Subject: Electric model helicopter for aerobatic pilots

We sell kits to club pilots who fly hard aerobatics, and we need a new electric radio-controlled model helicopter. We expect to sell about 1,000 a year.

Our pilots already own most of the equipment, so it has to fit:
- main blades 550 mm long, 120 g each, root 12 mm thick for a 4 mm bolt, rated to 2,800 rpm
- tail blades 95 mm long, root 5 mm thick for a 3 mm bolt
- a 22.2 V battery, 138 x 44 x 46 mm, 750 g
- a 2,400 W outrunner motor, 1,180 rpm per volt, 6 mm shaft 40 mm long, four M3 holes on a 30 mm circle
- servos with a 40 x 20 mm case, ear holes 48 x 10 mm apart, 2 N m

In the air it must hold 2,300 rpm at the main rotor at full power. The main blades need 12 degrees of collective pitch each way and 10 degrees of cyclic, both at once, and the tail blades 25 degrees each way. Pilots pull out of dives at 10 g, upright and inverted. If the motor stops, the pilot must still be able to glide down and steer the nose.

With the main blades off it has to go into a car: no more than 1,300 mm long, whichever way the tail rotor stands. Ready to fly it may weigh 4.2 kg. Standing on flat ground, the tail must keep at least 10 mm of air under it.

Flights last about five minutes, outdoors and in dry weather. The battery is changed between flights without tools. Hard landings strip the main rotor's drive, so its wearing part must be replaceable at the field with hand tools, without taking the airframe apart.

We have a general machine shop with sheet cutting, bending and welding. Suppliers do castings, extrusions, plastic and rubber mouldings, composites, gears, heat treatment and coatings.

## Design

**What the flying asks of the structure**

- Rotor torque: 2,400 W at 2,550 rpm (267 rad/s) is 9 N m.
- Pull-out: I size the head for 360 N. At 10 g that is 3.67 kg hanging from it, or 3.9 kg flying with the 0.24 kg of blades.
- Blade pull: 0.12 kg x 0.315 m x 267² = 2.7 kN, taking the blade's centre of mass at 315 mm. With its grip I allow about 3 kN.
- Tail: balancing 9 N m at 745 mm takes 12 N. I allow 45 N for full tail pitch.

**Choosing the layout**

|Choice|Taken|Alternative|Why it loses|
|---|---|---|---|
|Frame|Two flat plates 56 mm apart, joined by cross members|Folded one-piece channel|The 116 mm gear pierces both walls anyway, and servos and blocks must be threaded into a closed body|
|Plate material|2 mm aluminium|Carbon-epoxy plate|About as stiff and lighter, but the tail plates need 1.2 mm recesses, which would cut its plies; I pay in mass|
|Reduction|One gear pair, 112:12|Toothed belt|From a 17-tooth pulley, 9.33:1 needs 159 teeth, 152 mm across|
|Tail drive|Belt with a quarter twist in the boom|Shaft with bevel gears|Two bevel pairs, one stepping up about 4.4:1, plus shaft bearings|
|Swashplate|Three servos 120 degrees apart|One servo per axis with mixing levers|One servo would carry all the collective load, and the levers add play|

The 56 mm width takes two 20 mm servos side by side, whose outer faces are 54 mm apart.

**Rotor speed and a gear that comes out sideways**

The motor runs 22.2 x 1,180 = 26,200 rpm unloaded. At 9.33:1 the rotor turns 2,807 rpm, so 2,550 rpm is 91% of that and leaves the governor 2 V. Whether this covers the drop in pack, controller and motor at 108 A isn't shown; it has to be measured. At 11:1 the unloaded speed would be 2,380 rpm, less than 4% above the target.

The teeth are module 1. A 12-tooth pinion needs a profile shift of (17 − 12)/17 = 0.29 to avoid undercut; it has 0.3. The mesh force is 9 N m / 56.9 mm = 158 N. The mesh lies 17 mm below the motor's face, so the pinion has no outer bearing.

The gear is 115.7 mm across and 11 mm high. Each frame plate has a 118 x 14 mm window at its level, with a taller middle for the belt pulley. Once the shaft is drawn up, gear and pulley slide out sideways.

**Gliding with the tail still driven**

A sprag clutch rated 17 N m sits between gear and shaft. The belt pulley is on the shaft's side of it, so the tail rotor keeps turning when the motor stops. At 75:17 the tail runs 4.41 times as fast as the main rotor.

The 10 mm shaft runs in two ball bearings 53 mm apart. Lift pulls the clutch sleeve up against the lower one; inverted, a shoulder presses on the upper one. M4 cross bolts join shaft to sleeve and head. Torque puts 9 N m / 10 mm = 900 N on each shear plane, or 72 MPa, on plain shank.

**Rotor head and pitch**

The 8 mm spindle floats in O-rings in the head block. Each grip has two radial bearings and a thrust bearing. The M5 end screw sees 3,000 N / 14.2 mm² = 211 MPa. The blade bolt sees 2,700 N over two planes, 107 MPa, again on plain shank.

Servo arms are 24 mm and the pitch arms 28 mm. A servo angle of 16.5 degrees lifts the swashplate 6.8 mm, which gives 14 degrees of collective. Twelve degrees of collective with 10 of cyclic moves a lug 5.8 + 8.2 = 14 mm, 36 degrees of servo arm.

**A long boom with a thin rod**

The tail shaft stands 745 mm behind the main shaft. With a main blade pointing aft and level, its tip clears the tail disc by 70 mm. The boom is a 25 x 1 mm tube. At the rear clamp 45 N x 597 mm gives 62 MPa.

A servo can push the tail pushrod with 2 N m / 14.5 mm = 138 N. Unsupported over 640 mm, a 5 x 3 mm carbon tube (120 GPa) buckles at about 77 N. A guide near the middle leaves 343 mm, good for about 270 N.

The pitch slider is 15 mm long and is pushed 13 mm off its shaft. It jams only above a friction of 15/(2 x 13) = 0.58.

**Pieces, materials and processes at 1,000 a year**

|Pieces|Material|Process and what it asks|
|---|---|---|
|Frame sides, battery tray, fin, tail plate|6061-T6 sheet|Routed, anodised; inside radii; tail seats and recesses cut in one holding|
|Controller tray, belt flange|Phenolic laminate|Routed, 2 mm and 1.5 mm thick|
|Bearing blocks, mounts, bars, swashplate guide, head block, arms, tail grips, yoke, pitch ring, crank|6061-T6|Milled, drilled in jigs, anodised; round inside corners|
|Main grips, swashplate rings, gear hub, posts, spacers, standoff|6061-T6|Turned or sawn from bar, some then milled, anodised|
|Drive pulley|6061-T6|Grooves drilled, then profiled; one flange is loose to clear the cutter|
|Boom|6061-T6 tube|Sawn, drilled, anodised|
|Main shaft, clutch sleeve, guide pin, tail hub, rod ends|42CrMo4|Turned, blackened; shaft and clutch seat ground|
|Spindle, tail shaft|Hardened shafting|Sawn, faced; spindle tapped, tail shaft given flats|
|Pinion|16MnCr5|Hobbed, teeth case-hardened; a neck clears the hob|
|Main gear|Acetal|Turned and hobbed|
|Slider, rod sleeve|Brass|Turned; sawn from tube|
|Skids|PA6-GF30|Moulded; one parting, legs 4.5 mm thick|
|Follower links, tail links, rod guide|PA6|Moulded|
|Canopy|ASA|Blown as a closed shell, trimmed|

Bought: bearings, clutch, belt, tail pulley, blades, pushrod tube, ball links and their rods, grommets, straps, washers, screws, O-rings and all electrics.

**Building it around the shaft**

1. Press in the bearings and build the head.
2. Fit the servos between the bearing blocks. Screw on the right side and the cross members, clamp the boom, then close the frame with the left side. Slip the shaft through both bearings while tightening the blocks, then draw it out.
3. Slide gear and pulley in through the window, thread the belt, lower the shaft and bolt it.
4. Fit motor, skids, trays, swashplate and head; set the mesh.
5. Add pushrod and tail, tension the belt by sliding the tail plates aft, and snap on the links.
6. Fit blades, battery and canopy.

**Check against the brief**

- Owners' blades, battery, motor and servos: met, on their standard seats, but for the blades' 2,800 rpm, which is to be tested: the overspeed cut-off has about 40 ms to act, and its signals take 22 of them. Against a speed controller that ignores its throttle the limit isn't kept yet.
- 2,300 rpm at full power: to be tested; 2,807 rpm unloaded.
- Collective 12 and cyclic 10 degrees together: met, at 36 degrees of servo arm; singly 14 and 12.5.
- Tail pitch 25 degrees: met, about 29; 33 degrees of servo arm moves the slider 14.5 x sin 33° x 24/31.5 = 6 mm, on a 12.5 mm pitch arm.
- 10 g pull-outs: to be tested. I estimate 159 MPa in the frame sides against a yield of 240. Above 3.9 kg the sums must be redone.
- Gliding with steering: to be tested; the clutch's position keeps the tail driven.
- Length 1,300 mm: met, 1,167 mm with a tail blade pointing aft.
- Mass 4.2 kg: to be weighed. Bought blades, battery, motor and electrics take 1.8 kg.
- Five-minute flights in dry weather: the time is to be tested; 22.2 V x 5 Ah = 111 Wh allows at most 1,330 W on average, 55% of full power. Dry weather asks for no seals.
- 10 mm under the tail: 20 mm as built; I estimate 12 mm once the legs have sagged, to be tested.
- Battery without tools: met; the canopy pulls off four posts and two straps hold the pack.
- Drive renewed at the field: met, through the window, once the belt is slackened, the swashplate's links are snapped off and the shaft is drawn up.
- 1,000 a year: suited to these processes; not costed.

Weak spots, which I accept except where I name a change or leave a point open:
- With the governor alone to hold it, a fault there could take the unloaded rotor to 3,190 rpm on a full 25.2 V pack and throw a blade. So the flight controller reads the motor's speed and shuts the throttle when the rotor would pass 2,650 rpm; the pilot then glides down. From there 9 N m, on the blades' 2 x 0.12 kg x (0.315 m)² = 0.024 kg m², needs about 40 ms to reach 2,800 rpm. One turn of the motor and the wait for the next throttle pulse take 2.4 + 20 = 22 ms. The speed controller's own reaction is to be tested on a rig with the governor off, and one that no longer obeys its throttle isn't stopped. That point is open: it needs either a separate cut-off in the battery leads or a ratio of at least 10.7:1, which keeps even a full pack below 2,800 rpm but at 22.2 V leaves the unloaded rotor only 6% above the 2,300 rpm asked for.
- The tail thrust bearings run near their static rating, at an estimated 0.8 kN, and are wear parts. Those of the main grips carry about 3 kN, and their rating is still to be checked. A seized grip takes away control, so both sizes must run on a rig above their loads at 2,800 rpm, which are (2,800/2,550)² = 1.21 times these; one that fails gives way to a larger bearing, in a heavier grip.
- The bearing blocks have no dowels, so a rebuild needs the shaft as a gauge.
- At 36 degrees of servo arm the front links clear the frame sides by about 2 mm, and they come closer beyond that, so the travel limit in the flight controller is set to 36 degrees.
- The slider needs oil, nothing is sealed, and the battery plug is the only switch. The speed controller has a start lock, which holds until it has seen the throttle closed; without it, plugging in could start the blades beside the pilot's hands.

The model that follows has no cut-off in the battery leads, no higher ratio and no larger bearings. No kit goes out before the overspeed cut-off and the thrust bearings have passed and a runaway speed controller can no longer overspeed the blades.

design.py (build123d, millimetres) builds the pieces and their assembly, and ends with product, the parts list, where each made piece names the folder of its shop programs. Its other words: bodies: what moves as one, the first standing still; joins: how the copies of a body hold; joints: a tree, each at 0 in the pose drawn; loops: pins that close a linkage; couples: gears, screws, belts and cables; cables: drawn only; order: each copy with the way it comes from, and how far; show: about six seconds of the product at work; yearly: how many are made in a year; spec: the ratings, loads, sizes and flows of such a product. Part 1 of 3:

FILE: design.py
"""Radio-controlled model helicopter, 550 class: x to port, y aft, z up; drawn with the main shaft on the z axis, then stood on its skids."""

import math
from functools import cache

from build123d import *


X, Y, Z = Vector(1, 0, 0), Vector(0, 1, 0), Vector(0, 0, 1)
UP = (Align.CENTER, Align.CENTER, Align.MIN)
SIDES = (1, -1)

# Holes and fits
PITCH = {2: 0.4, 2.5: 0.45, 3: 0.5, 4: 0.7, 5: 0.8}  # metric coarse
CLEAR, SMALL_CLEAR, COUNTERSINK = 3.4, 2.7, 6.72  # for M3, for M2.5, for the head of an ISO 10642 M3
BOLT_HOLE, TAIL_BOLT_HOLE, KNUCKLE_HOLE = 4.1, 3.1, 2.1  # close on M4, M3 and M2 bolts that carry shear
TAPPED, POST_TAP = 9, 7.5  # depth of blind M3 and M2.5 holes
PRESS, TIGHT = 0.01, 0.04  # interference of a ball bearing that a shoulder or flange locates, and of a seat that holds by itself
BOND, RELIEF = 0.04, 0.2  # play of a seat that is glued, and of a bore on the way to a bearing's seat
MAIN_SEAT, GRIP_SEAT, PIVOT_SEAT = 19 - PRESS, 14 - PRESS, 6 - PRESS  # bearings 6800, MR148, MF63
TAIL_SEAT, TAIL_GRIP_SEAT, RING_SEAT = 13 + BOND, 10 - PRESS, 12 - PRESS  # bearings F686, MR105, MF128
PIVOT_L, PIVOT_FLANGE, RING_FLANGE = 5, 0.6, 0.8  # a pair of MF63, the flange of one, and that of an MF128
PIVOT_T = PIVOT_L - 2 * PIVOT_FLANGE

# Frame
INSIDE, PLATE, FRAME_FLOOR = 28, 2, 60  # half the width between the sides, their thickness, their lower edge
OUTSIDE = INSIDE + PLATE
CUP = 1  # floor of a cup washer
BLOCK, BLOCK_FRONT, BLOCK_REAR = 7, -14, 11.5  # bearing blocks
BLOCK_Z, BLOCK_SCREWS = (169, 217), (-1, 7)
BOSS_D, BOSS_H = 22.5, 3  # the lower bearing stands down to the level of the frame's window
CHANNEL_W, CHANNEL_DEPTH = 5.4, 4  # for the servos' leads
SPACERS, SPACER_D = [(-6, 119.5), (-19, 66)], 6
TRAY_BARS, TRAY_BAR_Z, BAR = (-185, -147, -109), 97, 8
TRAY_HOLE, TRAY_W, TRAY_L, TRAY_Z = 12, 44, 122, TRAY_BAR_Z + BAR / 2
BATTERY, BATTERY_Y, PAD = (TRAY_W, 138, 46), -165, 2  # a 6S 5000 mAh pack on hook-and-loop tape
SKID_MOUNTS, SKID_MOUNT = (-89, 47), (24, 7)  # their y; length and height
SKID_MOUNT_SCREW, SKID_HOLES = 8, (10, 20)
SKID_KEY, KEY_NOTCH = (5, 5), (8.4, 6.6)  # width and height of the key on each end of a mount, and of its notch in the side
POSTS, CANOPY_SIDE, CANOPY_WALL = [(-98, 99), (49, 198.5)], 50.5, 1.5
GROMMET_HOLE, GROMMET_BORE, GROMMET_LIP = 8, 5, 1.8

# Skids: the runners rise toward the nose, so that the model stands nose down with its fin 20 off the ground
SKID_D, SKID_X, SKID_SLOPE, RAKE = 8.5, 91.5, 40, 1.5
SKID_REAR, SKID_BEND, SKID_TIP = 85, -137, (-158.5, 16.5)
SKID_FEET, LEG_W, LEG_T, KNEE_R = (-98, 32), 24, 4.5, 12  # the legs are no thicker than a mould fills soundly
STANCE = Rot(RAKE, 0, 0)

# Drive
SHAFT_D, SHAFT_Z, SHIM = 10, (127, 295), 0.2
JOURNAL_D, SLIDE_D = SHAFT_D - 0.01, SHAFT_D - 0.03  # it slips through its bearings by hand (g6); where the swashplate slides
MODULE, HELIX, BACKLASH = 1, 10, 0.08
GEAR_TEETH, PINION_TEETH, PINION_SHIFT = 112, 12, 0.3
GEAR_Z, GEAR_W, GEAR_WEB, GEAR_RECESS, GEAR_SCREW_R = 135.5, 11, 4, 51, 24
GEAR_R, PINION_R = (n * MODULE / math.cos(math.radians(HELIX)) / 2 for n in (GEAR_TEETH, PINION_TEETH))
MOTOR_Y = -(GEAR_R + PINION_R + PINION_SHIFT * MODULE)
MOTOR_SHAFT, MOTOR_HOLES, MOTOR_MOUNT_SCREW = 6, 15, 16  # the motor's face has four M3 on a 30 mm circle
MOTOR_Z, MOTOR_MOUNT_L, MOTOR_SHAFT_L = 158, 42, 40  # its face lies as near the mesh as the belt pulley allows
PINION_TOP, PINION_W, PINION_SET = GEAR_Z + GEAR_W + 1, GEAR_W + 2, 26.5  # teeth toward the motor, hub below
SLEEVE_D, CLUTCH_D, CLUTCH_L = 15, 35, 11  # sprag clutch CSK15
CLUTCH_SEAT, CLUTCH_BORE = SLEEVE_D + 0.02, CLUTCH_D - TIGHT  # ground steel inside, aluminium outside
SLEEVE_FOOT, CLUTCH_Z, CROSS_BOLT_Z, HUB_SPIGOT, PULLEY_SPIGOT = 128.5, 136.5, 132, 41, 18
BELT_PITCH, BELT_W, BELT_IN, BELT_OUT = 3, 6, 0.38, 0.8  # HTD 3M; land and back from the pitch line
DRIVE_TEETH, TAIL_TEETH = 75, 17
DRIVE_R, TAIL_R = (n * BELT_PITCH / (2 * math.pi) for n in (DRIVE_TEETH, TAIL_TEETH))
PULLEY_Z, PULLEY_H, PULLEY_RIM, PULLEY_WEB = 149, 8.5, 1.5, 4.5
PULLEY_SCREW_R, PULLEY_FLANGE, PULLEY_WINDOWS = 13, PULLEY_H - PULLEY_WEB, (24, 6, 30)
GROOVE_DEPTH, GROOVE_R, GROOVE_TIP, GROOVE_FLANK = 1.28, 0.91, 0.3, 7  # HTD 3M groove: depth, bottom and tip radii, flank angle
ROLLER_Y, ROLLER_D, ROLLER_W, ROLLER_BAR_Z = 72, 16, 5, 163.5  # pairs of flanged bearings lead the belt into the boom
ROLLER_X = TAIL_R + BELT_OUT + ROLLER_D / 2

# Servos: standard case 40 x 20, ear holes 48 x 10 with eyelets for M3
SERVO_L, SERVO_W, SERVO_UP, SERVO_DOWN, EAR = 40, 20, 10, 26.5, 2.5
SERVO_HOLES, SERVO_PITCH = (14, -34), 5  # from the output, along and across the case
ARM_Z, ARM_T, CYCLIC_ARM, TAIL_ARM = 13.5, 3, 24, 14.5
LEAD_OUTLET, LEAD_UP = (3.5, 4.8, 4), 4  # the strain relief on the case's output end, and its height above the base
SERVO_X, SERVO_Z, REAR_SERVO_Y = 17, BLOCK_Z[0] + SERVO_HOLES[0], 23
TAIL_SERVO_X, TAIL_SERVO_Y, TAIL_SERVO_Z, SERVO_MOUNT_Z = -13, 80.5, 106.5, (112.5, 122.5)
BALL_D, BALL_H, STUD, BALL_STUD = 5, 5, 2.5, 3  # link ball: its centre above the seat, its thread and the length of that
SOCKET_D, EYE_T, EYE_D, LINK_END = 5.06, 2.2, 8, 21

# Swashplate
SWASH_Z, LOWER_BALL_R, UPPER_BALL_R, RETAINER_R = 251, 40.5, 24, 18.3
LUGS, LUG_W, LUG_T, LUG_TOP = (-30, -150, 90), 8, 4, 3
PIN_STUD, PIN_FLATS, PIN_NECK = 3, 5.5, 2.8  # the guide pin's thread, hexagon and neck
GUIDE_Y, GUIDE_H, GUIDE_W, GUIDE_L, GUIDE_FOOT, GUIDE_HOLES, PIN_D = 45.5, 63.5, 9, 27, 5, (17, 23.5), 3

# Rotor head, with heights from the spindle and radii from the shaft
AZIMUTH = -73  # of the near blade, from the x axis
HUB_Z, BARREL_D, BARREL_L, COLUMN, HEAD_BOLT_Z = 306.5, 22, 17, 8, -18
FOOT_D, FOOT_R, SLIT, SLIT_TOP = 9, 2, 1, -25
FOLLOWER_X, FOLLOWER_Z = 8.5, -33.5
FOLLOWER_L, FOLLOWER_DROP = FOLLOWER_X + UPPER_BALL_R, HUB_Z + FOLLOWER_Z - SWASH_Z
FOLLOWER_Y = COLUMN + 0.5 + PIVOT_L / 2
SPINDLE_D, SPINDLE_L, SPINDLE_TAP, DAMPER_SEAT = 8, 44.5, 12.5, (13.2, 6.4)  # it squeezes two O-rings 8 x 3 by 13%
GRIP_FROM, GRIP_WEB, GRIP_SLOT, GRIP_END, GRIP_FLAT = 18, (22, 36), 54, 83, 11  # the web lies between the bearings
ARM_BALL_Y, ARM_SEAT, ARM_SCREWS = 28, GRIP_FLAT - 2, (27.5, 33)
ARM_SLOT, ARM_SLOT_L, ARM_PLAY = 7.5, 21.5, 0.2  # the slot keys the arm to the grip
BOLT_R, ROOT_T = 72.5, 12  # the standard root of a 550 mm blade: 12 thick, for an M4 bolt
# blade sections: radius, leading edge, trailing edge, thickness
BLADE = [(BOLT_R, -9, 9, 6), (88, -15, 16, 6), (122, -15, 35, 6), (565, -15, 35, 6), (595, -13.5, 32.5, 5), (613, -10, 26, 3.5),
         (622.5, -6, 6, 2)]

# Boom and tail case
BOOM_D, BOOM_WALL, BOOM_Z, BOOM_Y, BOOM_HOLE = 25, 1, 154, (94, 713), 3.2
BOOM_MOUNTS, MOUNT_T, MOUNT_SCREW, DECK_Z = (98.5, 144), 8, 11, 171
CLAMP_SLIT, CLAMP_Z, TAIL_CLAMP_Z = 2.2, -17.5, 18
TAIL_MOUNTS, TAIL_INSIDE, TAIL_PLATE, TENSION = (679.5, 709), 16.5, 2.5, 4.5
TAIL_Y, TAIL_X, TAIL_SHAFT_D = 745, -55, 6
TAIL_BEARING_W, TAIL_BEARING_FLANGE = 5, 1.1
TAIL_ROLLER, STANDOFF = (730.5, BOOM_Z + TAIL_R + BELT_OUT + 5.5), (765, 153)
ROLLER_PILOT, STANDOFF_PILOT = 5, 5.5  # roller post and standoff sit in recesses of both plates, and keep the tail bearings in line
PILOT_DEPTH, PILOT_PLAY, PILOT_LEAD, ROLLER_CLEAR = 1.2, 0.04, 0.3, 2.9
ROD_D, ROD_WALL, ROD_Z, ROD_SLEEVE = 5, 1, 128.5, (6, 0.45)
ROD_GUIDE_Y, ROD_GUIDE_T, ROD_GUIDE_HOLES = 378, 7, (2.4, 1.7)  # clearance and pilot for a 2.2 tapping screw
ROD_GUIDE_EYE = (ROD_SLEEVE[0] + 2, ROD_SLEEVE[0] + 0.3)  # close on the sleeve, which the arcs of arm and crank carry 0.9 to each side
CRANK_X, CRANK_Y, CRANK_Z, CRANK_EYE, CRANK_BUSH = -31.5, 721, 134, 7, 4
CRANK_MOUNT_Z, CRANK_MOUNT_SCREWS = 144.5, (-4, 4)

# Tail rotor, with radii from its shaft
TAIL_BOLT_R, TAIL_ROOT_T = 30, 5  # the standard root of a 95 mm blade: 5 thick, for an M3 bolt
TAIL_GRIP_D, TAIL_GRIP_FLAT, TAIL_GRIP_PAD, TAIL_GRIP_BORE, TAIL_GRIP_TIP = 13, 7, 3, 8.5, 6
TAIL_GRIP_FROM, TAIL_GRIP_WEB, TAIL_GRIP_SLOT, TAIL_SLOT_R, TAIL_GRIP_END = 7, (11, 12.5), 22, 1.5, 36
GRIP_BEARING_W, HUB_STUD = 4, 5  # radial and thrust bearings of all four grips; the tail hub's studs
TAIL_GRIP_FLOAT = 0.2  # end play of a tail grip, so that the stud's screw never clamps its bearings
TAIL_BALL, TAIL_LINK = (TAIL_GRIP_FROM - BALL_H, -12.5), 15
YOKE_T, YOKE_BORE, RING_W = 4, 8 - TIGHT, 7
RING_Z = CRANK_X - TAIL_X
RING_BOSS, RING_BALL_H = 9.5, 3.5  # a short ball keeps the push near the shaft, so that the slider doesn't cock
RING_BALL_Z = BOOM_Z - RING_BOSS - RING_BALL_H
TAIL_BLADE = [(TAIL_BOLT_R, -5, 5, 3.5), (38, -11, 8, 4), (42, -11, 13, 4), (45, -11, 18.5, 4), (120, -11.5, 14.5, 3),
              (123.5, -9.5, 14, 2.6), (125, -5, 13.5, 2)]

# Outlines as (y, z, corner radius)
SIDE_OUTLINE = [(152, 172, 3), (152, 131, 12), (96, 103, 130), (62, FRAME_FLOOR, 1), (-102, FRAME_FLOOR, 2), (-191, 91, 4), (-191, 106, 4),
                (-112, 112, 20), (-88, 175, 10), (-45, 222, 10),  # over the servo arm it ties the motor mount to the upper block
                (42, 222, 8), (57, 198, 8), (68, 172, 10)]
SIDE_WINDOWS = [[(-2, 114.5, 4), (23, 114.5, 4), (27, 107, 5), (68.5, 107, 6), (44.5, 72.5, 6), (-29.5, 72.5, 5)],
                [(-50, 71, 5), (-50, 122, 5), (-80, 122, 5), (-86, 71, 5)],
                [(142, 147, 5), (142, 161, 5), (110, 161, 3), (102, 147, 2)],
                [(-59, 134, 2), (-26, 134, 2), (-21, 128, 2), (8, 128, 2), (12, 134, 2), (59, 134, 2), (59, 148, 2), (39, 148, 2), (39, 160, 2), (19, 160, 4),
                 (9, 163, 4), (-9, 163, 4), (-19, 160, 4), (-39, 160, 3.5), (-39, 148, 2), (-59, 148, 2)],  # gear and pulley slide out through this one
                [(12, 172, 2), (34, 172, 2), (34, 214, 2), (12, 214, 2)],
                [(-33, 163, 7), (-16, 163, 7), (-19, 204, 7), (-38, 204, 7)]]  # a front servo's arm swings in it and slides off its spline
CASE_REAR = [(731, 175.5, 4), (736, 168.5, 3), (774, 158, 6.5), (774, 147, 6), (751, 144.5, 5), (744.5, 141.5, 6), (737.5, 143.5, 5)]
FIN_OUTLINE = [(657, 152, 10), (669.5, 171.5, 4), (678.5, 174, 8), (699, 193.5, 55), (733, 203.5, 4.5), (718.5, 170, 3), *CASE_REAR,
               (718, 141.5, 6), (725, 104, 150), (758.5, 1, 3), (746.5, 1, 3)]
FIN_WINDOWS = [[(723.5, 197, 2), (715, 174, 5), (688.5, 174, 2), (704, 187.5, 30)],
               [(676, 134.5, 3), (714.5, 134.5, 3), (719, 104.5, 3), (685, 116, 3)],
               [(691, 107.5, 2.5), (721, 97.5, 3), (741.5, 35.5, 2.5), (732, 35.5, 2.5)]]
TAIL_PLATE_OUTLINE = [(657, 152, 10), (665, 171, 5), (722, 172, 5), *CASE_REAR, (724, 140.5, 5), (716, 138.5, 5), (665, 138.5, 5)]
CASE_WINDOW = [(666, 149, 2), (714, 149, 3), (714, 159, 3), (670, 159, 2)]
# canopy sections: y, half width, bottom, top, fullness of the lower half
CANOPY = [(-297, 3, 127.5, 135, 2.5), (-288, 8, 120, 139.5, 2.5), (-270, 17, 108, 148, 2.6), (-240, 28.5, 89, 164, 2.7), (-200, 39.5, 71, 186.5, 3),
          (-160, 46, 60.5, 208, 3.5), (-120, 50, 55, 229, 4), (-80, 53.5, 53, 246, 4), (-40, 57, 55, 252.5, 4), (10, 57, 64, 254, 4),
          (60, 51.5, 80, 246, 4), (110, 48, 102, 232, 4), (150, 42, 124, 215, 4)]
CANOPY_TRIM = [(-52, 270, 0), (-52, 243, 12), (-20, 226, 40), (55, 233.5, 120), (92, 221, 55), (138.5, 181, 0), (112, 160, 60), (-40, 149.5, 35),
               (-91, 100, 100), (-104, 62, 30), (-104, 40, 0), (170, 40, 0), (170, 270, 0)]

# Turned profiles as (radius, place along the axis)
POST_L = CANOPY_SIDE - OUTSIDE
POST = [(0, 0), (3.5, 0), (3.5, POST_L - 3.5), (GROMMET_BORE / 2, POST_L - 3.5), (GROMMET_BORE / 2, POST_L + 2), (2.8, POST_L + 2.7), (2.8, POST_L + 3.5),
        (1.5, POST_L + 8), (0.8, POST_L + 8.7), (0, POST_L + 8.7)]
SLEEVE_FLANGE = PULLEY_Z + PULLEY_WEB
SLEEVE_TOP = BLOCK_Z[0] - BLOCK / 2 - BOSS_H
CLUTCH_TOP, WEB_Z = CLUTCH_Z + CLUTCH_L, GEAR_Z + (GEAR_W - GEAR_WEB) / 2
CLUTCH_SLEEVE = [(5.01, SLEEVE_FOOT), (SLEEVE_D / 2, SLEEVE_FOOT), (SLEEVE_D / 2, CLUTCH_Z - 0.5), (CLUTCH_SEAT / 2, CLUTCH_Z),
                 (CLUTCH_SEAT / 2, CLUTCH_TOP), (PULLEY_SPIGOT / 2, CLUTCH_TOP), (PULLEY_SPIGOT / 2, SLEEVE_FLANGE),
                 (17, SLEEVE_FLANGE), (17, SLEEVE_FLANGE + PULLEY_FLANGE), (6.4, SLEEVE_FLANGE + PULLEY_FLANGE), (6.4, SLEEVE_TOP), (5.01, SLEEVE_TOP)]
HUB_FLANGE, HUB_TOP = WEB_Z + GEAR_WEB, CLUTCH_TOP + 1  # the flange lies over the gear's web, so that the gear unscrews downward
GEAR_HUB = [(CLUTCH_BORE / 2, CLUTCH_Z), (HUB_SPIGOT / 2, CLUTCH_Z), (HUB_SPIGOT / 2, HUB_FLANGE), (27.5, HUB_FLANGE), (27.5, HUB_TOP), (16, HUB_TOP),
            (16, CLUTCH_TOP), (CLUTCH_BORE / 2, CLUTCH_TOP)]
SHOULDER_Z = BLOCK_Z[1] + BLOCK / 2 + SHIM
MAIN_SHAFT = [(0, SHAFT_Z[0]), (JOURNAL_D / 2, SHAFT_Z[0]), (JOURNAL_D / 2, SHOULDER_Z), (6.3, SHOULDER_Z), (6.3, SHOULDER_Z + 2), (SLIDE_D / 2, SHOULDER_Z + 4.5),
              (SLIDE_D / 2, SHAFT_Z[1]), (0, SHAFT_Z[1])]
LUG_R = LOWER_BALL_R - BALL_H
LOWER_RING = [(16 - PRESS / 2, -11.5), (25, -11.5), (LUG_R, -4.5), (LUG_R, LUG_TOP), (LUG_R - LUG_T, LUG_TOP), (LUG_R - LUG_T, -3.5), (LUG_R - 7, -3.5),
              (LUG_R - 7, -5.5), (15, -5.5), (15, -7.5), (16 - PRESS / 2, -7.5)]
RING_GROOVE = (12.15, -12.1, -11.5)  # for a spiral retaining ring
UPPER_RING = [(10, -13), (12.5 + PRESS / 2, -13), (12.5 + PRESS / 2, -7.5), (13.5, -7.5), (13.5, -4.5), (UPPER_BALL_R - BALL_H, -4.5), (UPPER_BALL_R - BALL_H, 3),
              (UPPER_BALL_R - BALL_H - 0.5, 3.5), (9.5 - TIGHT / 2, 3.5), (9.5 - TIGHT / 2, -3), (9, -3), (9, -6)]
GRIP_MOUTH, GRIP_THRUST = (GRIP_SEAT + RELIEF) / 2, GRIP_WEB[1] + GRIP_BEARING_W
GRIP = [(GRIP_SEAT / 2, GRIP_FROM), (GRIP_FLAT - 0.5, GRIP_FROM), (GRIP_FLAT, GRIP_FROM + 0.5), (GRIP_FLAT, 40), (13, GRIP_SLOT), (13, GRIP_END - 1), (12, GRIP_END),
        (GRIP_MOUTH, GRIP_END), (GRIP_MOUTH, GRIP_THRUST), (GRIP_SEAT / 2, GRIP_THRUST - 0.3), (GRIP_SEAT / 2, GRIP_WEB[1]), (6, GRIP_WEB[1]), (6, GRIP_WEB[0]),
        (GRIP_SEAT / 2, GRIP_WEB[0])]
TAIL_THRUST = TAIL_GRIP_WEB[1] + GRIP_BEARING_W
STUD_FROM, STUD_END = TAIL_GRIP_FROM - TAIL_GRIP_FLOAT, TAIL_THRUST + 0.5 + GRIP_BEARING_W
TAIL_HUB = [(0, -STUD_END), (HUB_STUD / 2, -STUD_END), (HUB_STUD / 2, -STUD_FROM), (3.2, -STUD_FROM), (3.2, -6), (6.5, -6), (6.5, 6), (3.2, 6),
            (3.2, STUD_FROM), (HUB_STUD / 2, STUD_FROM), (HUB_STUD / 2, STUD_END), (0, STUD_END)]
SLIDER_R, SLIDER_FROM, SLIDER_TO = (YOKE_BORE + TIGHT) / 2, TAIL_LINK - YOKE_T / 2, RING_Z + RING_W / 2
SLIDER = [(3.02, SLIDER_FROM), (SLIDER_R, SLIDER_FROM), (SLIDER_R, SLIDER_TO), (4.7, SLIDER_TO), (4.7, SLIDER_TO + 1), (3.02, SLIDER_TO + 1)]
PILOT_END, PILOT_ROOT = TAIL_INSIDE + PILOT_DEPTH, TAIL_INSIDE - PILOT_LEAD  # a pilot seats on its end, with its shoulder clear of the plate
ROLLER_END, STANDOFF_END = ([(0, PILOT_END), (r - PILOT_LEAD, PILOT_END), (r, PILOT_END - PILOT_LEAD), (r, PILOT_ROOT), (body, PILOT_ROOT)]
                            for r, body in (((ROLLER_PILOT - PILOT_PLAY) / 2, 3.3), ((STANDOFF_PILOT - PILOT_PLAY) / 2, SPACER_D / 2)))

ROLLER_POST = [*ROLLER_END[:3], *[(r, -ROLLER_W) for r, z in ROLLER_END[3:]], *[(r, -z) for r, z in ROLLER_END[::-1]]]
TAIL_STANDOFF = [*STANDOFF_END, *[(r, -z) for r, z in STANDOFF_END[::-1]]]
ROD_END = [(0, -9), (STUD / 2, -9), (STUD / 2, -1.5), (0.95, -1.5), (0.95, 0), (3.25, 0), (3.25, 14), (ROD_D / 2 + 0.05, 14), (ROD_D / 2 + 0.05, 4), (0, 4)]
GUIDE_PIN = [(0, -BALL_H - LUG_T), (PIN_STUD / 2, -BALL_H - LUG_T), (PIN_STUD / 2, -BALL_H - 1), (1.15, -BALL_H - 1), (1.15, -BALL_H), (3.2, -BALL_H), (3.2, -4),
             (PIN_NECK / 2, -2.4), (PIN_NECK / 2, 0), (PIN_D / 2, 1), (PIN_D / 2, 19), (PIN_D / 2 - 0.5, 19.5), (0, 19.5)]

TAIL_PULLEY_ENDS, TAIL_SPACER = (-5, 12), (TAIL_SHAFT_D + 0.1, 8)
TAIL_FLANGE = TAIL_INSIDE - TAIL_BEARING_FLANGE  # inner face of a tail bearing


def bore(at, way, d, depth):
    """A plain hole from a point on the face, along a direction."""
    with Locations(Plane(at, z_dir=way)):
        Cylinder(d / 2, depth, align=UP, mode=Mode.SUBTRACT)


def side_holes(places, half=INSIDE, depth=TAPPED, d=3):
    """Tapped holes in both ends of a cross member, at (y, z)."""
    for s in SIDES:
        for y, z in places:
            bore((s * half, y, z), -s * X, d, depth)


def rounded(points):
    """A flat face through corners (u, v, radius)."""
    with BuildSketch() as face:
        with BuildLine():
            FilletPolyline([p[:2] for p in points], radius=[p[2] for p in points], close=True)
        make_face()
    return face.sketch if face.sketch.face().normal_at().Z > 0 else Sketch([-face.sketch.face()])


def turned(profile):
    """A solid turned about z."""
    with BuildPart() as part:
        with BuildSketch(Plane.XZ):
            Polygon(profile, align=None)
        revolve(axis=Axis.Z)
    return part.part


def ring(inside, outside, width):
    return turned([(inside / 2, 0), (outside / 2, 0), (outside / 2, width), (inside / 2, width)])


def polar(radius, angle, z=0):
    return Vector(radius * math.cos(math.radians(angle)), radius * math.sin(math.radians(angle)), z)


def pad(radius, reach, half):
    """A flat seat at x = reach, joined to a circle about the origin by two tangents."""
    way = math.copysign(1, reach)
    x, y, _ = polar(radius, math.degrees(math.atan2(half, abs(reach)) + math.acos(radius / math.hypot(reach, half))))
    Polygon((way * x, -way * y), (reach, -way * half), (reach, way * half), (way * x, way * y), align=None)


# ---------------------------------------------------------------- frame

FRAME_SCREWS = [*[(y, BLOCK_Z[1]) for y in BLOCK_SCREWS], *SPACERS, *[(y, TRAY_BAR_Z) for y in TRAY_BARS],
                *[(y + s * SKID_MOUNT_SCREW, FRAME_FLOOR + SKID_MOUNT[1] / 2) for y in SKID_MOUNTS for s in SIDES],
                *[(y, BOOM_Z + s * MOUNT_SCREW) for y in BOOM_MOUNTS for s in SIDES], *[(ROLLER_Y + 4 * s, ROLLER_BAR_Z) for s in SIDES]]
LOWER_SCREWS = [(y, BLOCK_Z[0]) for y in BLOCK_SCREWS]
MOTOR_SLOTS = [(MOTOR_Y + s * MOTOR_MOUNT_SCREW, MOTOR_Z - BLOCK / 2) for s in SIDES]
SERVO_MOUNT_SCREWS = [(TAIL_SERVO_Y + y, z) for y in SERVO_HOLES for z in SERVO_MOUNT_Z]
CASE_SCREWS = [(y, BOOM_Z + s * MOUNT_SCREW) for y in TAIL_MOUNTS for s in SIDES]


def make_frame_side():
    with BuildPart() as side:
        with BuildSketch():
            add(rounded(SIDE_OUTLINE))
            for window in SIDE_WINDOWS:
                add(rounded(window), mode=Mode.SUBTRACT)
            with Locations(FRAME_SCREWS + LOWER_SCREWS + SERVO_MOUNT_SCREWS + POSTS):
                Circle(CLEAR / 2, mode=Mode.SUBTRACT)
            with Locations(MOTOR_SLOTS):  # they set the mesh
                SlotCenterToCenter(2, CLEAR, mode=Mode.SUBTRACT)
            with Locations((REAR_SERVO_Y, BLOCK_Z[0] + BLOCK / 2)):  # for the rear servo's lead; its edges are smoothed
                RectangleRounded(8, 2 * CHANNEL_DEPTH, 1.6, mode=Mode.SUBTRACT)
            with Locations([(y, FRAME_FLOOR) for y in SKID_MOUNTS]):
                RectangleRounded(KEY_NOTCH[0], 2 * KEY_NOTCH[1], 1.6, mode=Mode.SUBTRACT)
            with Locations([(y, BOOM_Z + CLAMP_Z) for y in BOOM_MOUNTS]):  # for the key to the boom clamps
                Circle(3, mode=Mode.SUBTRACT)
        extrude(amount=PLATE)
    return side.part


REAR_SEAT = ARM_Z - BALL_H  # x of the face that carries the rear servo


def bearing_block(upper):
    tail = [(REAR_SEAT + 8, GUIDE_Y + GUIDE_L, 3), (-5, GUIDE_Y + GUIDE_L, 3), (-5, GUIDE_Y + 2, 3), (REAR_SEAT, GUIDE_Y + 2, 2)] if upper else \
        [(REAR_SEAT + 8, REAR_SERVO_Y + 10, 2), (REAR_SEAT, REAR_SERVO_Y + 10, 1)]
    with BuildPart() as block:
        with BuildSketch():
            add(rounded([(-INSIDE, BLOCK_FRONT, 1), (INSIDE, BLOCK_FRONT, 1), (INSIDE, BLOCK_REAR, 1), (REAR_SEAT + 8, BLOCK_REAR, 4), *tail,
                         (REAR_SEAT, BLOCK_REAR, 1.6), (-INSIDE, BLOCK_REAR, 1)]))
        extrude(amount=BLOCK / 2, both=True)
        if not upper:
            with BuildSketch():
                Circle(BOSS_D / 2)
            extrude(amount=-BLOCK / 2 - BOSS_H)
            with BuildSketch(Plane.XY.offset(BLOCK / 2)):  # each servo slides in with its lead in a channel
                with Locations([(s * SERVO_X, -2) for s in SIDES]):
                    SlotOverall(34, CHANNEL_W, rotation=90)
                with Locations((REAR_SEAT + 4, REAR_SERVO_Y)):
                    Rectangle(10, CHANNEL_W)
            extrude(amount=-CHANNEL_DEPTH, mode=Mode.SUBTRACT)
        Hole(8.5)
        bore(Z * (BLOCK / 2 if upper else -BLOCK / 2 - BOSS_H), -Z if upper else Z, MAIN_SEAT, 5)
        side_holes([(y, 0) for y in BLOCK_SCREWS], depth=TAPPED if upper else 7)
        for s in SIDES:
            for x in (SERVO_X, -SERVO_X):
                bore((x + s * SERVO_PITCH, BLOCK_FRONT, 0), Y, 3, 7.5)
            bore((REAR_SEAT, REAR_SERVO_Y + s * SERVO_PITCH, 0), X, 3, 8)
        for y in GUIDE_HOLES if upper else ():
            bore((0, GUIDE_Y + y, BLOCK / 2), -Z, 3, BLOCK)
    return block.part


def make_lower_block():
    return bearing_block(False)


def make_upper_block():
    return bearing_block(True)


def make_motor_mount():
    with BuildPart() as mount:
        with BuildSketch():
            RectangleRounded(2 * INSIDE, MOTOR_MOUNT_L, 2)
            Circle(8, mode=Mode.SUBTRACT)
            with PolarLocations(MOTOR_HOLES, 4, 45):
                Circle(CLEAR / 2, mode=Mode.SUBTRACT)
        extrude(amount=BLOCK / 2, both=True)
        side_holes([(s * MOTOR_MOUNT_SCREW, 0) for s in SIDES])
    return mount.part


def make_frame_spacer():
    with BuildPart() as spacer:
        Cylinder(SPACER_D / 2, 2 * INSIDE)
        for s in SIDES:
            bore(Z * INSIDE * s, -s * Z, 3, TAPPED)
    return spacer.part


def make_tray_bar():
    with BuildPart() as bar:
        Box(2 * INSIDE, BAR, BAR)
        side_holes([(0, 0)])
        with GridLocations(2 * TRAY_HOLE, 0, 2, 1):
            Hole(1.5)
    return bar.part


def tray(width, length, middle, rows, heads=()):
    with BuildPart() as plate:
        with BuildSketch():
            with Locations((0, middle)):
                RectangleRounded(width, length, 5)
            for y in heads:
                with Locations((0, y)):
                    Circle(3, mode=Mode.SUBTRACT)
        extrude(amount=PLATE)
        with Locations([(s * TRAY_HOLE, y, PLATE) for y in rows for s in SIDES]):
            CounterSinkHole(CLEAR / 2, COUNTERSINK / 2, counter_sink_angle=90)
    return plate.part


def make_battery_tray():
    return tray(TRAY_W, TRAY_L, BATTERY_Y + 2, TRAY_BARS)


def make_controller_tray():  # it clears the heads of the boom's locating screws
    return tray(TRAY_W, BOOM_MOUNTS[1] - BOOM_MOUNTS[0] + 11, sum(BOOM_MOUNTS) / 2, BOOM_MOUNTS, BOOM_MOUNTS)


def make_skid_mount():
    length, height = SKID_MOUNT
    with BuildPart() as mount:
        with BuildSketch() as keyed:
            RectangleRounded(2 * INSIDE, length, 1)
            Rectangle(2 * OUTSIDE, SKID_KEY[0])
            fillet([v for v in keyed.vertices() if abs(v.X) < OUTSIDE - 1 and abs(v.Y) < SKID_KEY[0]], 1.6)
        extrude(amount=SKID_KEY[1])
        with BuildSketch():
            RectangleRounded(2 * INSIDE, length, 1)
        extrude(amount=height)
        with BuildSketch():
            RectangleRounded(11, length - 8, 3.5)
            with Locations([(s * x, 0) for x in SKID_HOLES for s in SIDES]):
                Circle(1.5)
        extrude(amount=height, mode=Mode.SUBTRACT)
        side_holes([(s * SKID_MOUNT_SCREW, height / 2) for s in SIDES])
    return mount.part


# The skid is drawn in the plane of its legs: x along the runner, y up the legs.
SKID_PLANE = Plane((SKID_X, 0, SKID_D / 2), x_dir=Y, z_dir=(math.sin(math.radians(SKID_SLOPE)), 0, math.cos(math.radians(SKID_SLOPE))))
TAB_Z = FRAME_FLOOR - LEG_T / 2
KNEE = SKID_X - (TAB_Z - SKID_D / 2) / math.tan(math.radians(SKID_SLOPE))
RUNNER_RISE = math.tan(math.radians(RAKE)) / math.sin(math.radians(SKID_SLOPE))


@cache
def make_left_skid(drilled=True):
    flat = SKID_PLANE.location.inverse()

    def section(point, way, width=LEG_W, thickness=LEG_T):
        """Square to the leg, as that is seen from the front."""
        with BuildSketch(flat * Plane(point, x_dir=Y, z_dir=(way.X, 0, way.Z)).location) as oval:
            SlotOverall(width, thickness)
        return oval.sketch.face()

    with BuildPart() as skid:
        with BuildLine() as runner:
            FilletPolyline(*[(x, -x * RUNNER_RISE) for x in (SKID_REAR, SKID_BEND)], SKID_TIP, radius=20)
        with BuildSketch(Plane(runner.wire() @ 0, x_dir=Z, z_dir=runner.wire() % 0)):
            Circle(SKID_D / 2)
        sweep(path=runner.wire())
        for end, way in ((0, -1), (1, 1)):
            with Locations(Plane(runner.wire() @ end, z_dir=(runner.wire() % end) * way)):
                Sphere(SKID_D / 2, arc_size1=0, align=UP)
        for top, foot in zip(SKID_MOUNTS, SKID_FEET):
            with BuildLine(mode=Mode.PRIVATE) as leg:
                FilletPolyline((6, top, TAB_Z), (KNEE, top, TAB_Z), SKID_PLANE.from_local_coords((foot, -foot * RUNNER_RISE)), radius=KNEE_R)
            loft([section(leg.wire() @ 0 - 5 * X, X, thickness=1), section(leg.wire() @ 0, X)])
            for edge in leg.edges():
                loft([section(edge @ (k / 4), edge % (k / 4)) for k in (range(5) if edge.geom_type == GeomType.CIRCLE else (0, 4))])
            for x in SKID_HOLES if drilled else ():
                with Locations(flat * Pos(x, top, TAB_Z)):
                    Cylinder(CLEAR / 2, LEG_T + 1, mode=Mode.SUBTRACT)
        with BuildSketch(Plane.XY.offset(1.3)):  # the runner is cored from below
            SlotArc(runner.wire(), 2.4)
        extrude(amount=-SKID_D, taper=-1.5, mode=Mode.SUBTRACT)
    return skid.part


def make_right_skid(drilled=True):
    return mirror(make_left_skid(drilled), Plane.YZ)


def make_canopy_post():
    with BuildPart() as post:
        add(turned(POST))
        bore((0, 0, 0), Z, 3, TAPPED + 1)
    return post.part


def canopy_body(wall=0):
    """The canopy's outer form before trimming, or with a wall the room inside it."""
    with BuildPart() as body:
        for k, (y, half, low, high, full) in enumerate(CANOPY):
            before, after = CANOPY[max(k - 1, 0)], CANOPY[min(k + 1, len(CANOPY) - 1)]
            half, low, high = (v + way * wall * math.hypot(1, (after[i] - before[i]) / (after[0] - before[0]))
                               for i, v, way in ((1, half, -1), (2, low, 1), (3, high, -1)))
            points = []
            for step in range(24):
                ray = polar(1, 15 * step - 90)
                n = full if ray.Y < 0 else 2.7
                ray /= (abs(ray.X) ** n + abs(ray.Y) ** n) ** (1 / n)
                points.append((half * ray.X, (low + high) / 2 + (high - low) / 2 * ray.Y))
            with BuildSketch(Plane.XZ.offset(-y - (wall if k == 0 else 0))):
                add(Face(Wire(Edge.make_spline(points, periodic=True, parameters=list(range(25))))))
        loft()
        if not wall:
            fillet(body.faces().sort_by(Axis.Y)[0].edges(), 3.5)
    return body.part


def make_canopy():
    with BuildPart() as canopy:
        add(canopy_body())
        add(canopy_body(CANOPY_WALL), mode=Mode.SUBTRACT)
        with BuildSketch(Plane.YZ):
            add(rounded(CANOPY_TRIM))
            with Locations(POSTS):
                Circle(GROMMET_HOLE / 2)
        extrude(amount=70, both=True, mode=Mode.SUBTRACT)
    return canopy.part


def make_servo_mount():
    foot = TAIL_SERVO_Z + EAR
    with BuildPart() as mount:
        with BuildSketch(Plane.XZ):
            add(rounded([(-INSIDE, foot, 0), (TAIL_SERVO_X + 9, foot, 1), (TAIL_SERVO_X + 9, foot + 7, 1), (-INSIDE + 7, foot + 7, 1.6),
                         (-INSIDE + 7, SERVO_MOUNT_Z[1] + 3.5, 1), (-INSIDE, SERVO_MOUNT_Z[1] + 3.5, 0)]))
        extrude(amount=3.5, both=True)
        for z in SERVO_MOUNT_Z:
            bore((-INSIDE, 0, z), X, 3, 7)
        for s in SIDES:
            bore((TAIL_SERVO_X + s * SERVO_PITCH, 0, foot), Z, 3, 7)
    return mount.part


def clamp(half, low, high, lug, screw_z):
    """A slit block round the boom, which lies along z; its screw closes the slit."""
    way = math.copysign(1, screw_z)
    with BuildPart() as block:
        with BuildSketch():
            add(rounded([(-half, low, 1), (half, low, 1), (half, high, 1), (-half, high, 1)]))
            with Locations((0, screw_z - way * 1.5)):
                RectangleRounded(2 * lug, 10, 1)
            Circle(BOOM_D / 2, mode=Mode.SUBTRACT)
            with Locations((0, screw_z)):
                Rectangle(CLAMP_SLIT, 20, mode=Mode.SUBTRACT)
        extrude(amount=MOUNT_T / 2, both=True)
        bore((lug, screw_z, 0), -X, CLEAR, lug)
        bore((0, screw_z, 0), -X, 3, lug)
    return block.part


BOOM_LUG, TAIL_LUG = 6.5, 5


def make_boom_mount():
    with BuildPart() as mount:
        add(clamp(INSIDE, -14, DECK_Z - BOOM_Z, BOOM_LUG, CLAMP_Z))
        side_holes([(s * MOUNT_SCREW, 0) for s in SIDES])
        for s in SIDES:
            bore((s * TRAY_HOLE, DECK_Z - BOOM_Z, 0), -Y, 3, 6)
        bore((0, 0, 0), Y, 3, DECK_Z - BOOM_Z)  # its screw locates the boom
        with BuildSketch():
            with GridLocations(40, 0, 2, 1):
                RectangleRounded(9, 12, 4.2)
        extrude(amount=MOUNT_T, both=True, mode=Mode.SUBTRACT)
    return mount.part


def make_roller_bar():
    with BuildPart() as bar:
        with BuildSketch():
            RectangleRounded(2 * INSIDE, 15, 1)
        extrude(amount=BLOCK / 2, both=True)
        with BuildSketch():
            with GridLocations(2 * ROLLER_X, 0, 2, 1):
                Circle(3.3)
        extrude(amount=BOOM_Z + ROLLER_W - ROLLER_BAR_Z)
        with GridLocations(2 * ROLLER_X, 0, 2, 1):
            Hole(2)
        side_holes([(4 * s, 0) for s in SIDES])
    return bar.part


# ---------------------------------------------------------------- drive

def teeth(count, shift, width, hand, phase):
    """A helical involute wheel; a tooth's middle lies at the angle phase halfway up."""
    helix = math.radians(HELIX)
    r, pressure = count * MODULE / math.cos(helix) / 2, math.atan(math.tan(math.radians(20)) / math.cos(helix))
    base, root, tip = r * math.cos(pressure), r + (shift - 1.25) * MODULE, r + (shift + 1) * MODULE
    twist = hand * math.degrees(width * math.tan(helix) / r)

    def flank(radius, k, side):
        roll = math.acos(min(base / radius, 1))
        half = (math.pi / 2 + 2 * shift * math.tan(math.radians(20)) - BACKLASH / MODULE) / count + math.tan(pressure) - pressure - math.tan(roll) + roll
        return polar(radius, phase - twist / 2 + 360 * k / count + side * math.degrees(half))

    edges, start = [], max(base, root)
    for k in range(count):
        for side in SIDES:
            edges.append(Edge.make_three_point_arc(*(flank(v, k, side) for v in (start, (start + tip) / 2, tip))))
            if start > root:
                edges.append(Edge.make_line(flank(root, k, side), flank(start, k, side)))
        edges += [Edge.make_line(flank(tip, k, -1), flank(tip, k, 1)), Edge.make_line(flank(root, k, 1), flank(root, k + 1, -1))]
    return Solid.extrude_linear_with_rotation(Face(Wire(edges)), (0, 0, 0), Z * width, twist)


def make_main_gear(blank=False):
    with BuildPart() as gear:
        add(Solid.make_cylinder(GEAR_R + MODULE, GEAR_W) if blank else teeth(GEAR_TEETH, 0, GEAR_W, 1, -90))
        for z, way in ((0, Z), (GEAR_W, -Z)):
            bore(Z * z, way, 2 * GEAR_RECESS, WEB_Z - GEAR_Z)
        with BuildSketch() as windows:
            Circle(GEAR_RECESS - 3)
            Circle(31, mode=Mode.SUBTRACT)
            with PolarLocations(30, 6):
                Rectangle(60, 9, mode=Mode.SUBTRACT)
            fillet(windows.vertices(), 4)
            Circle(HUB_SPIGOT / 2 + 0.025)
            with PolarLocations(GEAR_SCREW_R, 6):
                Circle(CLEAR / 2)
        extrude(amount=GEAR_W, mode=Mode.SUBTRACT)
    return gear.part


PINION_NECK = PINION_R + (PINION_SHIFT - 1.25) * MODULE - 0.2  # room for the hob
PINION = [(MOTOR_SHAFT / 2, 0), (PINION_R + (PINION_SHIFT + 1) * MODULE, 0), (PINION_R + (PINION_SHIFT + 1) * MODULE, PINION_W), (PINION_NECK, PINION_W),
          (PINION_NECK, PINION_SET - 3.5), (7, PINION_SET - 3.5), (7, PINION_SET + 3.5), (MOTOR_SHAFT / 2, PINION_SET + 3.5)]


def make_pinion():
    with BuildPart() as pinion:
        add(teeth(PINION_TEETH, PINION_SHIFT, PINION_W, -1, 180 / PINION_TEETH - 90))
        add(turned([(0, PINION_W), *PINION[3:7], (0, PINION[6][1])]))
        Hole(MOTOR_SHAFT / 2)
        bore(Z * PINION_SET, X, 4, 8)
    return pinion.part


def make_gear_hub():
    with BuildPart() as hub:
        add(turned(GEAR_HUB))
        for angle in range(0, 360, 60):
            bore(polar(GEAR_SCREW_R, angle, HUB_FLANGE), Z, 3, HUB_TOP - HUB_FLANGE)
    return hub.part

def make_clutch_sleeve():
    with BuildPart() as sleeve:
        add(turned(CLUTCH_SLEEVE))
        for angle in range(0, 360, 120):
            bore(polar(PULLEY_SCREW_R, angle, SLEEVE_FLANGE), Z, CLEAR, PULLEY_FLANGE)
        bore((0, SLEEVE_D, CROSS_BOLT_Z), -Y, BOLT_HOLE, 2 * SLEEVE_D)
    return sleeve.part


def belt_teeth(count):
    """The outline of an HTD 3M pulley: round-bottomed grooves whose flanks flare into rounded tips."""
    rim = count * BELT_PITCH / (2 * math.pi) - BELT_IN
    bottom, flank, normal = X * (rim - GROOVE_DEPTH + GROOVE_R), polar(1, GROOVE_FLANK), polar(1, 90 + GROOVE_FLANK)
    start = bottom + normal * (GROOVE_R + GROOVE_TIP)
    tip = start + flank * (math.sqrt((rim - GROOVE_TIP) ** 2 - start.dot(normal) ** 2) - start.dot(flank))  # the centre of a tip's radius
    with BuildSketch() as tooth:
        with BuildLine():
            hollow = RadiusArc(bottom - X * GROOVE_R, bottom + normal * GROOVE_R, GROOVE_R)
            side = Line(hollow @ 1, tip - normal * GROOVE_TIP)
            corner = RadiusArc(side @ 1, tip.normalized() * rim, -GROOVE_TIP)
            land = RadiusArc(corner @ 1, polar(rim, 180 / count), -rim)
            Polyline(land @ 1, (0, 0), hollow @ 0)
        make_face()
        mirror(about=Plane.XZ)
    with BuildSketch() as wheel:
        with PolarLocations(0, count):
            add(tooth.sketch)
    return wheel.sketch

def make_drive_pulley(blank=False):
    with BuildPart() as pulley:
        Cylinder(DRIVE_R + 1.5, PULLEY_RIM, align=UP)
        with BuildSketch():
            add(Circle(DRIVE_R - BELT_IN, mode=Mode.PRIVATE) if blank else belt_teeth(DRIVE_TEETH))
        extrude(amount=PULLEY_H)
        bore(Z * PULLEY_WEB, Z, 2 * (DRIVE_R - 4), PULLEY_FLANGE)
        Hole(PULLEY_SPIGOT / 2 + 0.025)
        with PolarLocations(PULLEY_SCREW_R, 3):
            Hole(1.5)
        with PolarLocations(*PULLEY_WINDOWS):
            Hole(6)
    return pulley.part


def make_belt_flange():
    with BuildPart() as flange:
        add(ring(13, 2 * (DRIVE_R + 1.5), PULLEY_RIM))
        with PolarLocations(PULLEY_SCREW_R, 3):
            Hole(CLEAR / 2)
        with PolarLocations(*PULLEY_WINDOWS):
            Hole(6)
    return flange.part


def make_main_shaft():
    with BuildPart() as shaft:
        add(turned(MAIN_SHAFT))
        for z in (CROSS_BOLT_Z, HUB_Z + HEAD_BOLT_Z):
            bore((0, SHAFT_D, z), -Y, BOLT_HOLE, 2 * SHAFT_D)
    return shaft.part


def make_belt():
    """One closed loop, twisted a quarter turn inside the boom; its teeth are left off."""
    roller, bend = Vector(ROLLER_X, ROLLER_Y), ROLLER_X - TAIL_R
    leave = math.degrees(math.atan2(roller.Y, roller.X) - math.acos((DRIVE_R + bend) / roller.length))
    start, end = ROLLER_Y + 5, TAIL_Y - 5
    with BuildPart() as belt:
        with BuildSketch():
            with BuildLine():
                for h in (BELT_OUT, -BELT_IN):
                    wheel = CenterArc((0, 0), DRIVE_R + h, -90, 90 + leave)
                    guide = CenterArc(roller, bend - h, 180, leave)
                    Line(wheel @ 1, guide @ 1)
                    Line(guide @ 0, (TAIL_R + h, start))
                Line((TAIL_R + BELT_OUT, start), (TAIL_R - BELT_IN, start))
                Line((0, -DRIVE_R - BELT_OUT), (0, -DRIVE_R + BELT_IN))
            make_face()
            mirror(about=Plane.YZ)
        extrude(amount=BELT_W / 2, both=True)
        for face in belt.faces().filter_by(Plane.XZ).group_by(Axis.Y)[-1]:
            add(Solid.extrude_linear_with_rotation(face, (0, start, 0), Y * (end - start), 90))
        with BuildSketch(Plane.YZ):
            with Locations((end, 0)):
                SlotCenterToCenter(2 * (TAIL_Y - end), 2 * (TAIL_R + BELT_OUT))
                SlotCenterToCenter(2 * (TAIL_Y - end), 2 * (TAIL_R - BELT_IN), mode=Mode.SUBTRACT)
                Rectangle(40, 40, align=(Align.MAX, Align.CENTER), mode=Mode.SUBTRACT)
        extrude(amount=BELT_W / 2, both=True)
    return belt.part


# ---------------------------------------------------------------- swashplate and head

def make_lower_ring():
    with BuildPart() as plate:
        add(turned(LOWER_RING))
        with BuildSketch() as plan:
            Circle(19.5)
            with PolarLocations(20, 3, LUGS[0]):
                Rectangle(40, LUG_W)
            fillet([v for v in plan.vertices() if Vector(v).length < 20], 5)
        extrude(amount=15, both=True, mode=Mode.INTERSECT)
        for angle in LUGS:
            bore(polar(LUG_R, angle), -polar(1, angle), PIN_STUD if angle == LUGS[2] else STUD, LUG_T + 1)
        with PolarLocations(RETAINER_R, 3, LUGS[0]):
            Hole(1.5)
    return plate.part


def make_upper_ring():
    with BuildPart() as plate:
        add(turned(UPPER_RING))
        with Locations(Z * RING_GROOVE[1]):
            add(ring(2 * RING_GROOVE[0], 26, RING_GROOVE[2] - RING_GROOVE[1]), mode=Mode.SUBTRACT)
        for angle in range(0, 360, 90):
            bore(polar(UPPER_BALL_R - BALL_H, angle), -polar(1, angle), STUD, 6)
            with BuildSketch(Plane.XY.offset(1)):
                SlotArc(Edge.make_circle(14.3, start_angle=angle + 25, end_angle=angle + 65), 5)
            extrude(amount=3, mode=Mode.SUBTRACT)
    return plate.part


def make_guide_pin():
    """The rear link ball, with the pin that runs in the guide."""
    with BuildPart() as pin:
        add(turned(GUIDE_PIN))
        with BuildSketch():  # for the socket that tightens it on its shoulder
            RegularPolygon(PIN_FLATS / 2, 6, major_radius=False)
        extrude(amount=20, both=True, mode=Mode.INTERSECT)
        Sphere(BALL_D / 2)
    return pin.part


def make_swash_guide():
    with BuildPart() as guide:
        with BuildSketch(Plane.YZ):
            add(rounded([(0, 0, 0), (GUIDE_L, 0, 0), (GUIDE_L, GUIDE_FOOT, 0), (6.5, GUIDE_FOOT, 4), (2.5, GUIDE_H, 0), (0, GUIDE_H, 0)]))
        extrude(amount=GUIDE_W / 2, both=True)
        with BuildSketch(Plane.XZ):
            add(rounded([(-GUIDE_W / 2, 0, 0), (GUIDE_W / 2, 0, 0), (GUIDE_W / 2, GUIDE_H, 4), (-GUIDE_W / 2, GUIDE_H, 4)]))
            with Locations((0, GUIDE_H / 2 + 2)):
                SlotOverall(GUIDE_H - 10, PIN_D + 0.1, rotation=90, mode=Mode.SUBTRACT)
        extrude(amount=-GUIDE_L, mode=Mode.INTERSECT)
        for y in GUIDE_HOLES:
            bore(Y * y, Z, CLEAR, GUIDE_FOOT)
    return guide.part


def make_head_block():
    with BuildPart() as head:
        with BuildSketch(Plane.YZ):
            Circle(BARREL_D / 2)
            Rectangle(BARREL_D - 1.4, BARREL_D, mode=Mode.INTERSECT)
        extrude(amount=BARREL_L, both=True)
        with BuildSketch(Plane.YZ):
            Rectangle(2 * COLUMN, -FOLLOWER_Z, align=(Align.CENTER, Align.MAX))
        extrude(amount=COLUMN - 0.5, both=True)
        fillet([e for e in head.edges().filter_by(Axis.X) if abs(e.center().Y) > COLUMN - 0.1 and -BARREL_D / 2 < e.center().Z < -6], 4.5)
        with BuildSketch(Plane.XZ):
            with Locations((0, FOLLOWER_Z)):
                RectangleRounded(2 * FOLLOWER_X + FOOT_D, FOOT_D, FOOT_R)
        extrude(amount=COLUMN, both=True)
        bore(Z * (FOLLOWER_Z - FOOT_D / 2), Z, SHAFT_D, SHAFT_Z[1] - HUB_Z - FOLLOWER_Z + FOOT_D / 2 + 1)
        bore((0, COLUMN, HEAD_BOLT_Z), -Y, BOLT_HOLE, 2 * COLUMN)
        with Locations((0, 0, FOLLOWER_Z)):
            Box(40, SLIT, 2 * (SLIT_TOP - FOLLOWER_Z), mode=Mode.SUBTRACT)
        bore(X * BARREL_L, -X, SPINDLE_D + 1, 2 * BARREL_L)
        for s in SIDES:
            bore(X * BARREL_L * s, -s * X, *DAMPER_SEAT)
            bore((-s * FOLLOWER_X, 0, FOLLOWER_Z), s * Y, CLEAR, COLUMN)  # each follower's screw draws the slit shut
            bore((-s * FOLLOWER_X, 0, FOLLOWER_Z), -s * Y, 3, COLUMN)
    return head.part


def make_spindle():
    with BuildPart() as spindle:
        Cylinder(SPINDLE_D / 2, 2 * SPINDLE_L)
        for s in SIDES:
            bore(Z * SPINDLE_L * s, -s * Z, 5, SPINDLE_TAP)
    return spindle.part


def make_main_grip():
    """Along z; the blade bolt lies along x and the arm sits on the -y side."""
    with BuildPart() as grip:
        add(turned(GRIP))
        with BuildSketch(Plane.XZ):
            with Locations((0, GRIP_SLOT + 20)):
                RectangleRounded(ROOT_T, 40, 4)
            with GridLocations(2 * GRIP_FLAT + 4, 0, 2, 1):
                Rectangle(4, 2 * GRIP_END + 2)
        extrude(amount=15, both=True, mode=Mode.SUBTRACT)
        with BuildSketch(Plane.XZ.offset(ARM_SEAT)):
            with Locations((0, GRIP_FROM)):
                RectangleRounded(ARM_SLOT, 2 * ARM_SLOT_L, 3.1)
        extrude(amount=3, mode=Mode.SUBTRACT)
        bore((GRIP_FLAT, 0, BOLT_R), -X, BOLT_HOLE, 2 * GRIP_FLAT)
        for z in ARM_SCREWS:
            bore(Z * z, -Y, 2.5, GRIP_FLAT)
    return grip.part


def make_grip_arm():
    with BuildPart() as arm:
        with BuildSketch():
            add(rounded([(36, -ARM_SEAT, 0), (36, -ARM_SEAT - 3, 1), (23.5, -ARM_SEAT - 3, 2.2), (BALL_H + 4, -ARM_BALL_Y + 1.5, 3), (BALL_H + 4, -ARM_BALL_Y - 3.5, 1),
                         (BALL_H, -ARM_BALL_Y - 3.5, 1), (BALL_H, -ARM_BALL_Y + 4, 3), (GRIP_FROM + 2.5, -ARM_SEAT, 1)]))
        extrude(amount=(ARM_SLOT - ARM_PLAY) / 2, both=True)
        bore((BALL_H, -ARM_BALL_Y, 0), X, STUD, 6)
        for x in ARM_SCREWS:
            bore((x, -ARM_SEAT, 0), -Y, SMALL_CLEAR, 3)
    return arm.part


def make_follower_arm():
    with BuildPart() as arm:
        with BuildSketch():
            Circle(FOOT_D / 2)
            with Locations((FOLLOWER_L, 0)):
                Circle(2.5)
            Polygon((0, -3.5), (FOLLOWER_L, -2.5), (FOLLOWER_L, 2.5), (0, 3.5), align=None)
        extrude(amount=PIVOT_T)
        Hole(PIVOT_SEAT / 2)
        with Locations((FOLLOWER_L, 0)):
            Hole(KNUCKLE_HOLE / 2)
    return arm.part


FORK = 4.6


def make_follower_link(drilled=True):
    """Its pivot lies along x, and the ball snaps in along z. The elbow passes inside the lower ring's lugs at full cyclic."""
    eye = Vector(-FOLLOWER_Y, -FOLLOWER_DROP)
    with BuildPart() as link:
        with BuildSketch():
            add(rounded([(-FORK, 0, 0), (-FORK, -6, 3), (-3.5, -8, 3), (-3.5, -13.5, 3), (eye.X + 2, eye.Y + 4.2, 0), (eye.X + 4.5, eye.Y + 1, 0), (3, -15, 5), (4, -8, 3),
                         (FORK, -6, 3), (FORK, 0, 0)]))
            add(rounded([(-1.7, -7, 0.5), (-1.7, -14.3, 2), (-5, -18.1, 0.3), (1.3, -14, 2), (2.2, -7, 0.5)]), mode=Mode.SUBTRACT)
        extrude(amount=2.2, both=True)
        Cylinder(2.2, 2 * FORK, rotation=(0, 90, 0))
        Box(PIVOT_T + 0.3, 9, 6, mode=Mode.SUBTRACT)
        with Locations(eye):
            Cylinder(EYE_D / 2, 6, mode=Mode.SUBTRACT)
            Cylinder(EYE_D / 2 + 1, EYE_T)
            Sphere(SOCKET_D / 2, mode=Mode.SUBTRACT)
        if drilled:
            bore(X * FORK, -X, KNUCKLE_HOLE, 2 * FORK)
    return link.part


def make_link_rod(centres):
    with BuildPart() as rod:
        Cylinder(STUD / 2, centres - 2 * LINK_END + 16)
    return rod.part


# ---------------------------------------------------------------- boom and tail

def make_boom():
    with BuildPart() as boom:
        add(ring(BOOM_D - 2 * BOOM_WALL, BOOM_D, BOOM_Y[1] - BOOM_Y[0]))
        for y in TAIL_MOUNTS:
            bore((BOOM_D, 0, y - BOOM_Y[0]), -X, BOOM_HOLE, 2 * BOOM_D)
        for y in BOOM_MOUNTS:  # on top, for the locating screws
            bore((0, 0, y - BOOM_Y[0]), -Y, BOOM_HOLE, BOOM_D)
    return boom.part
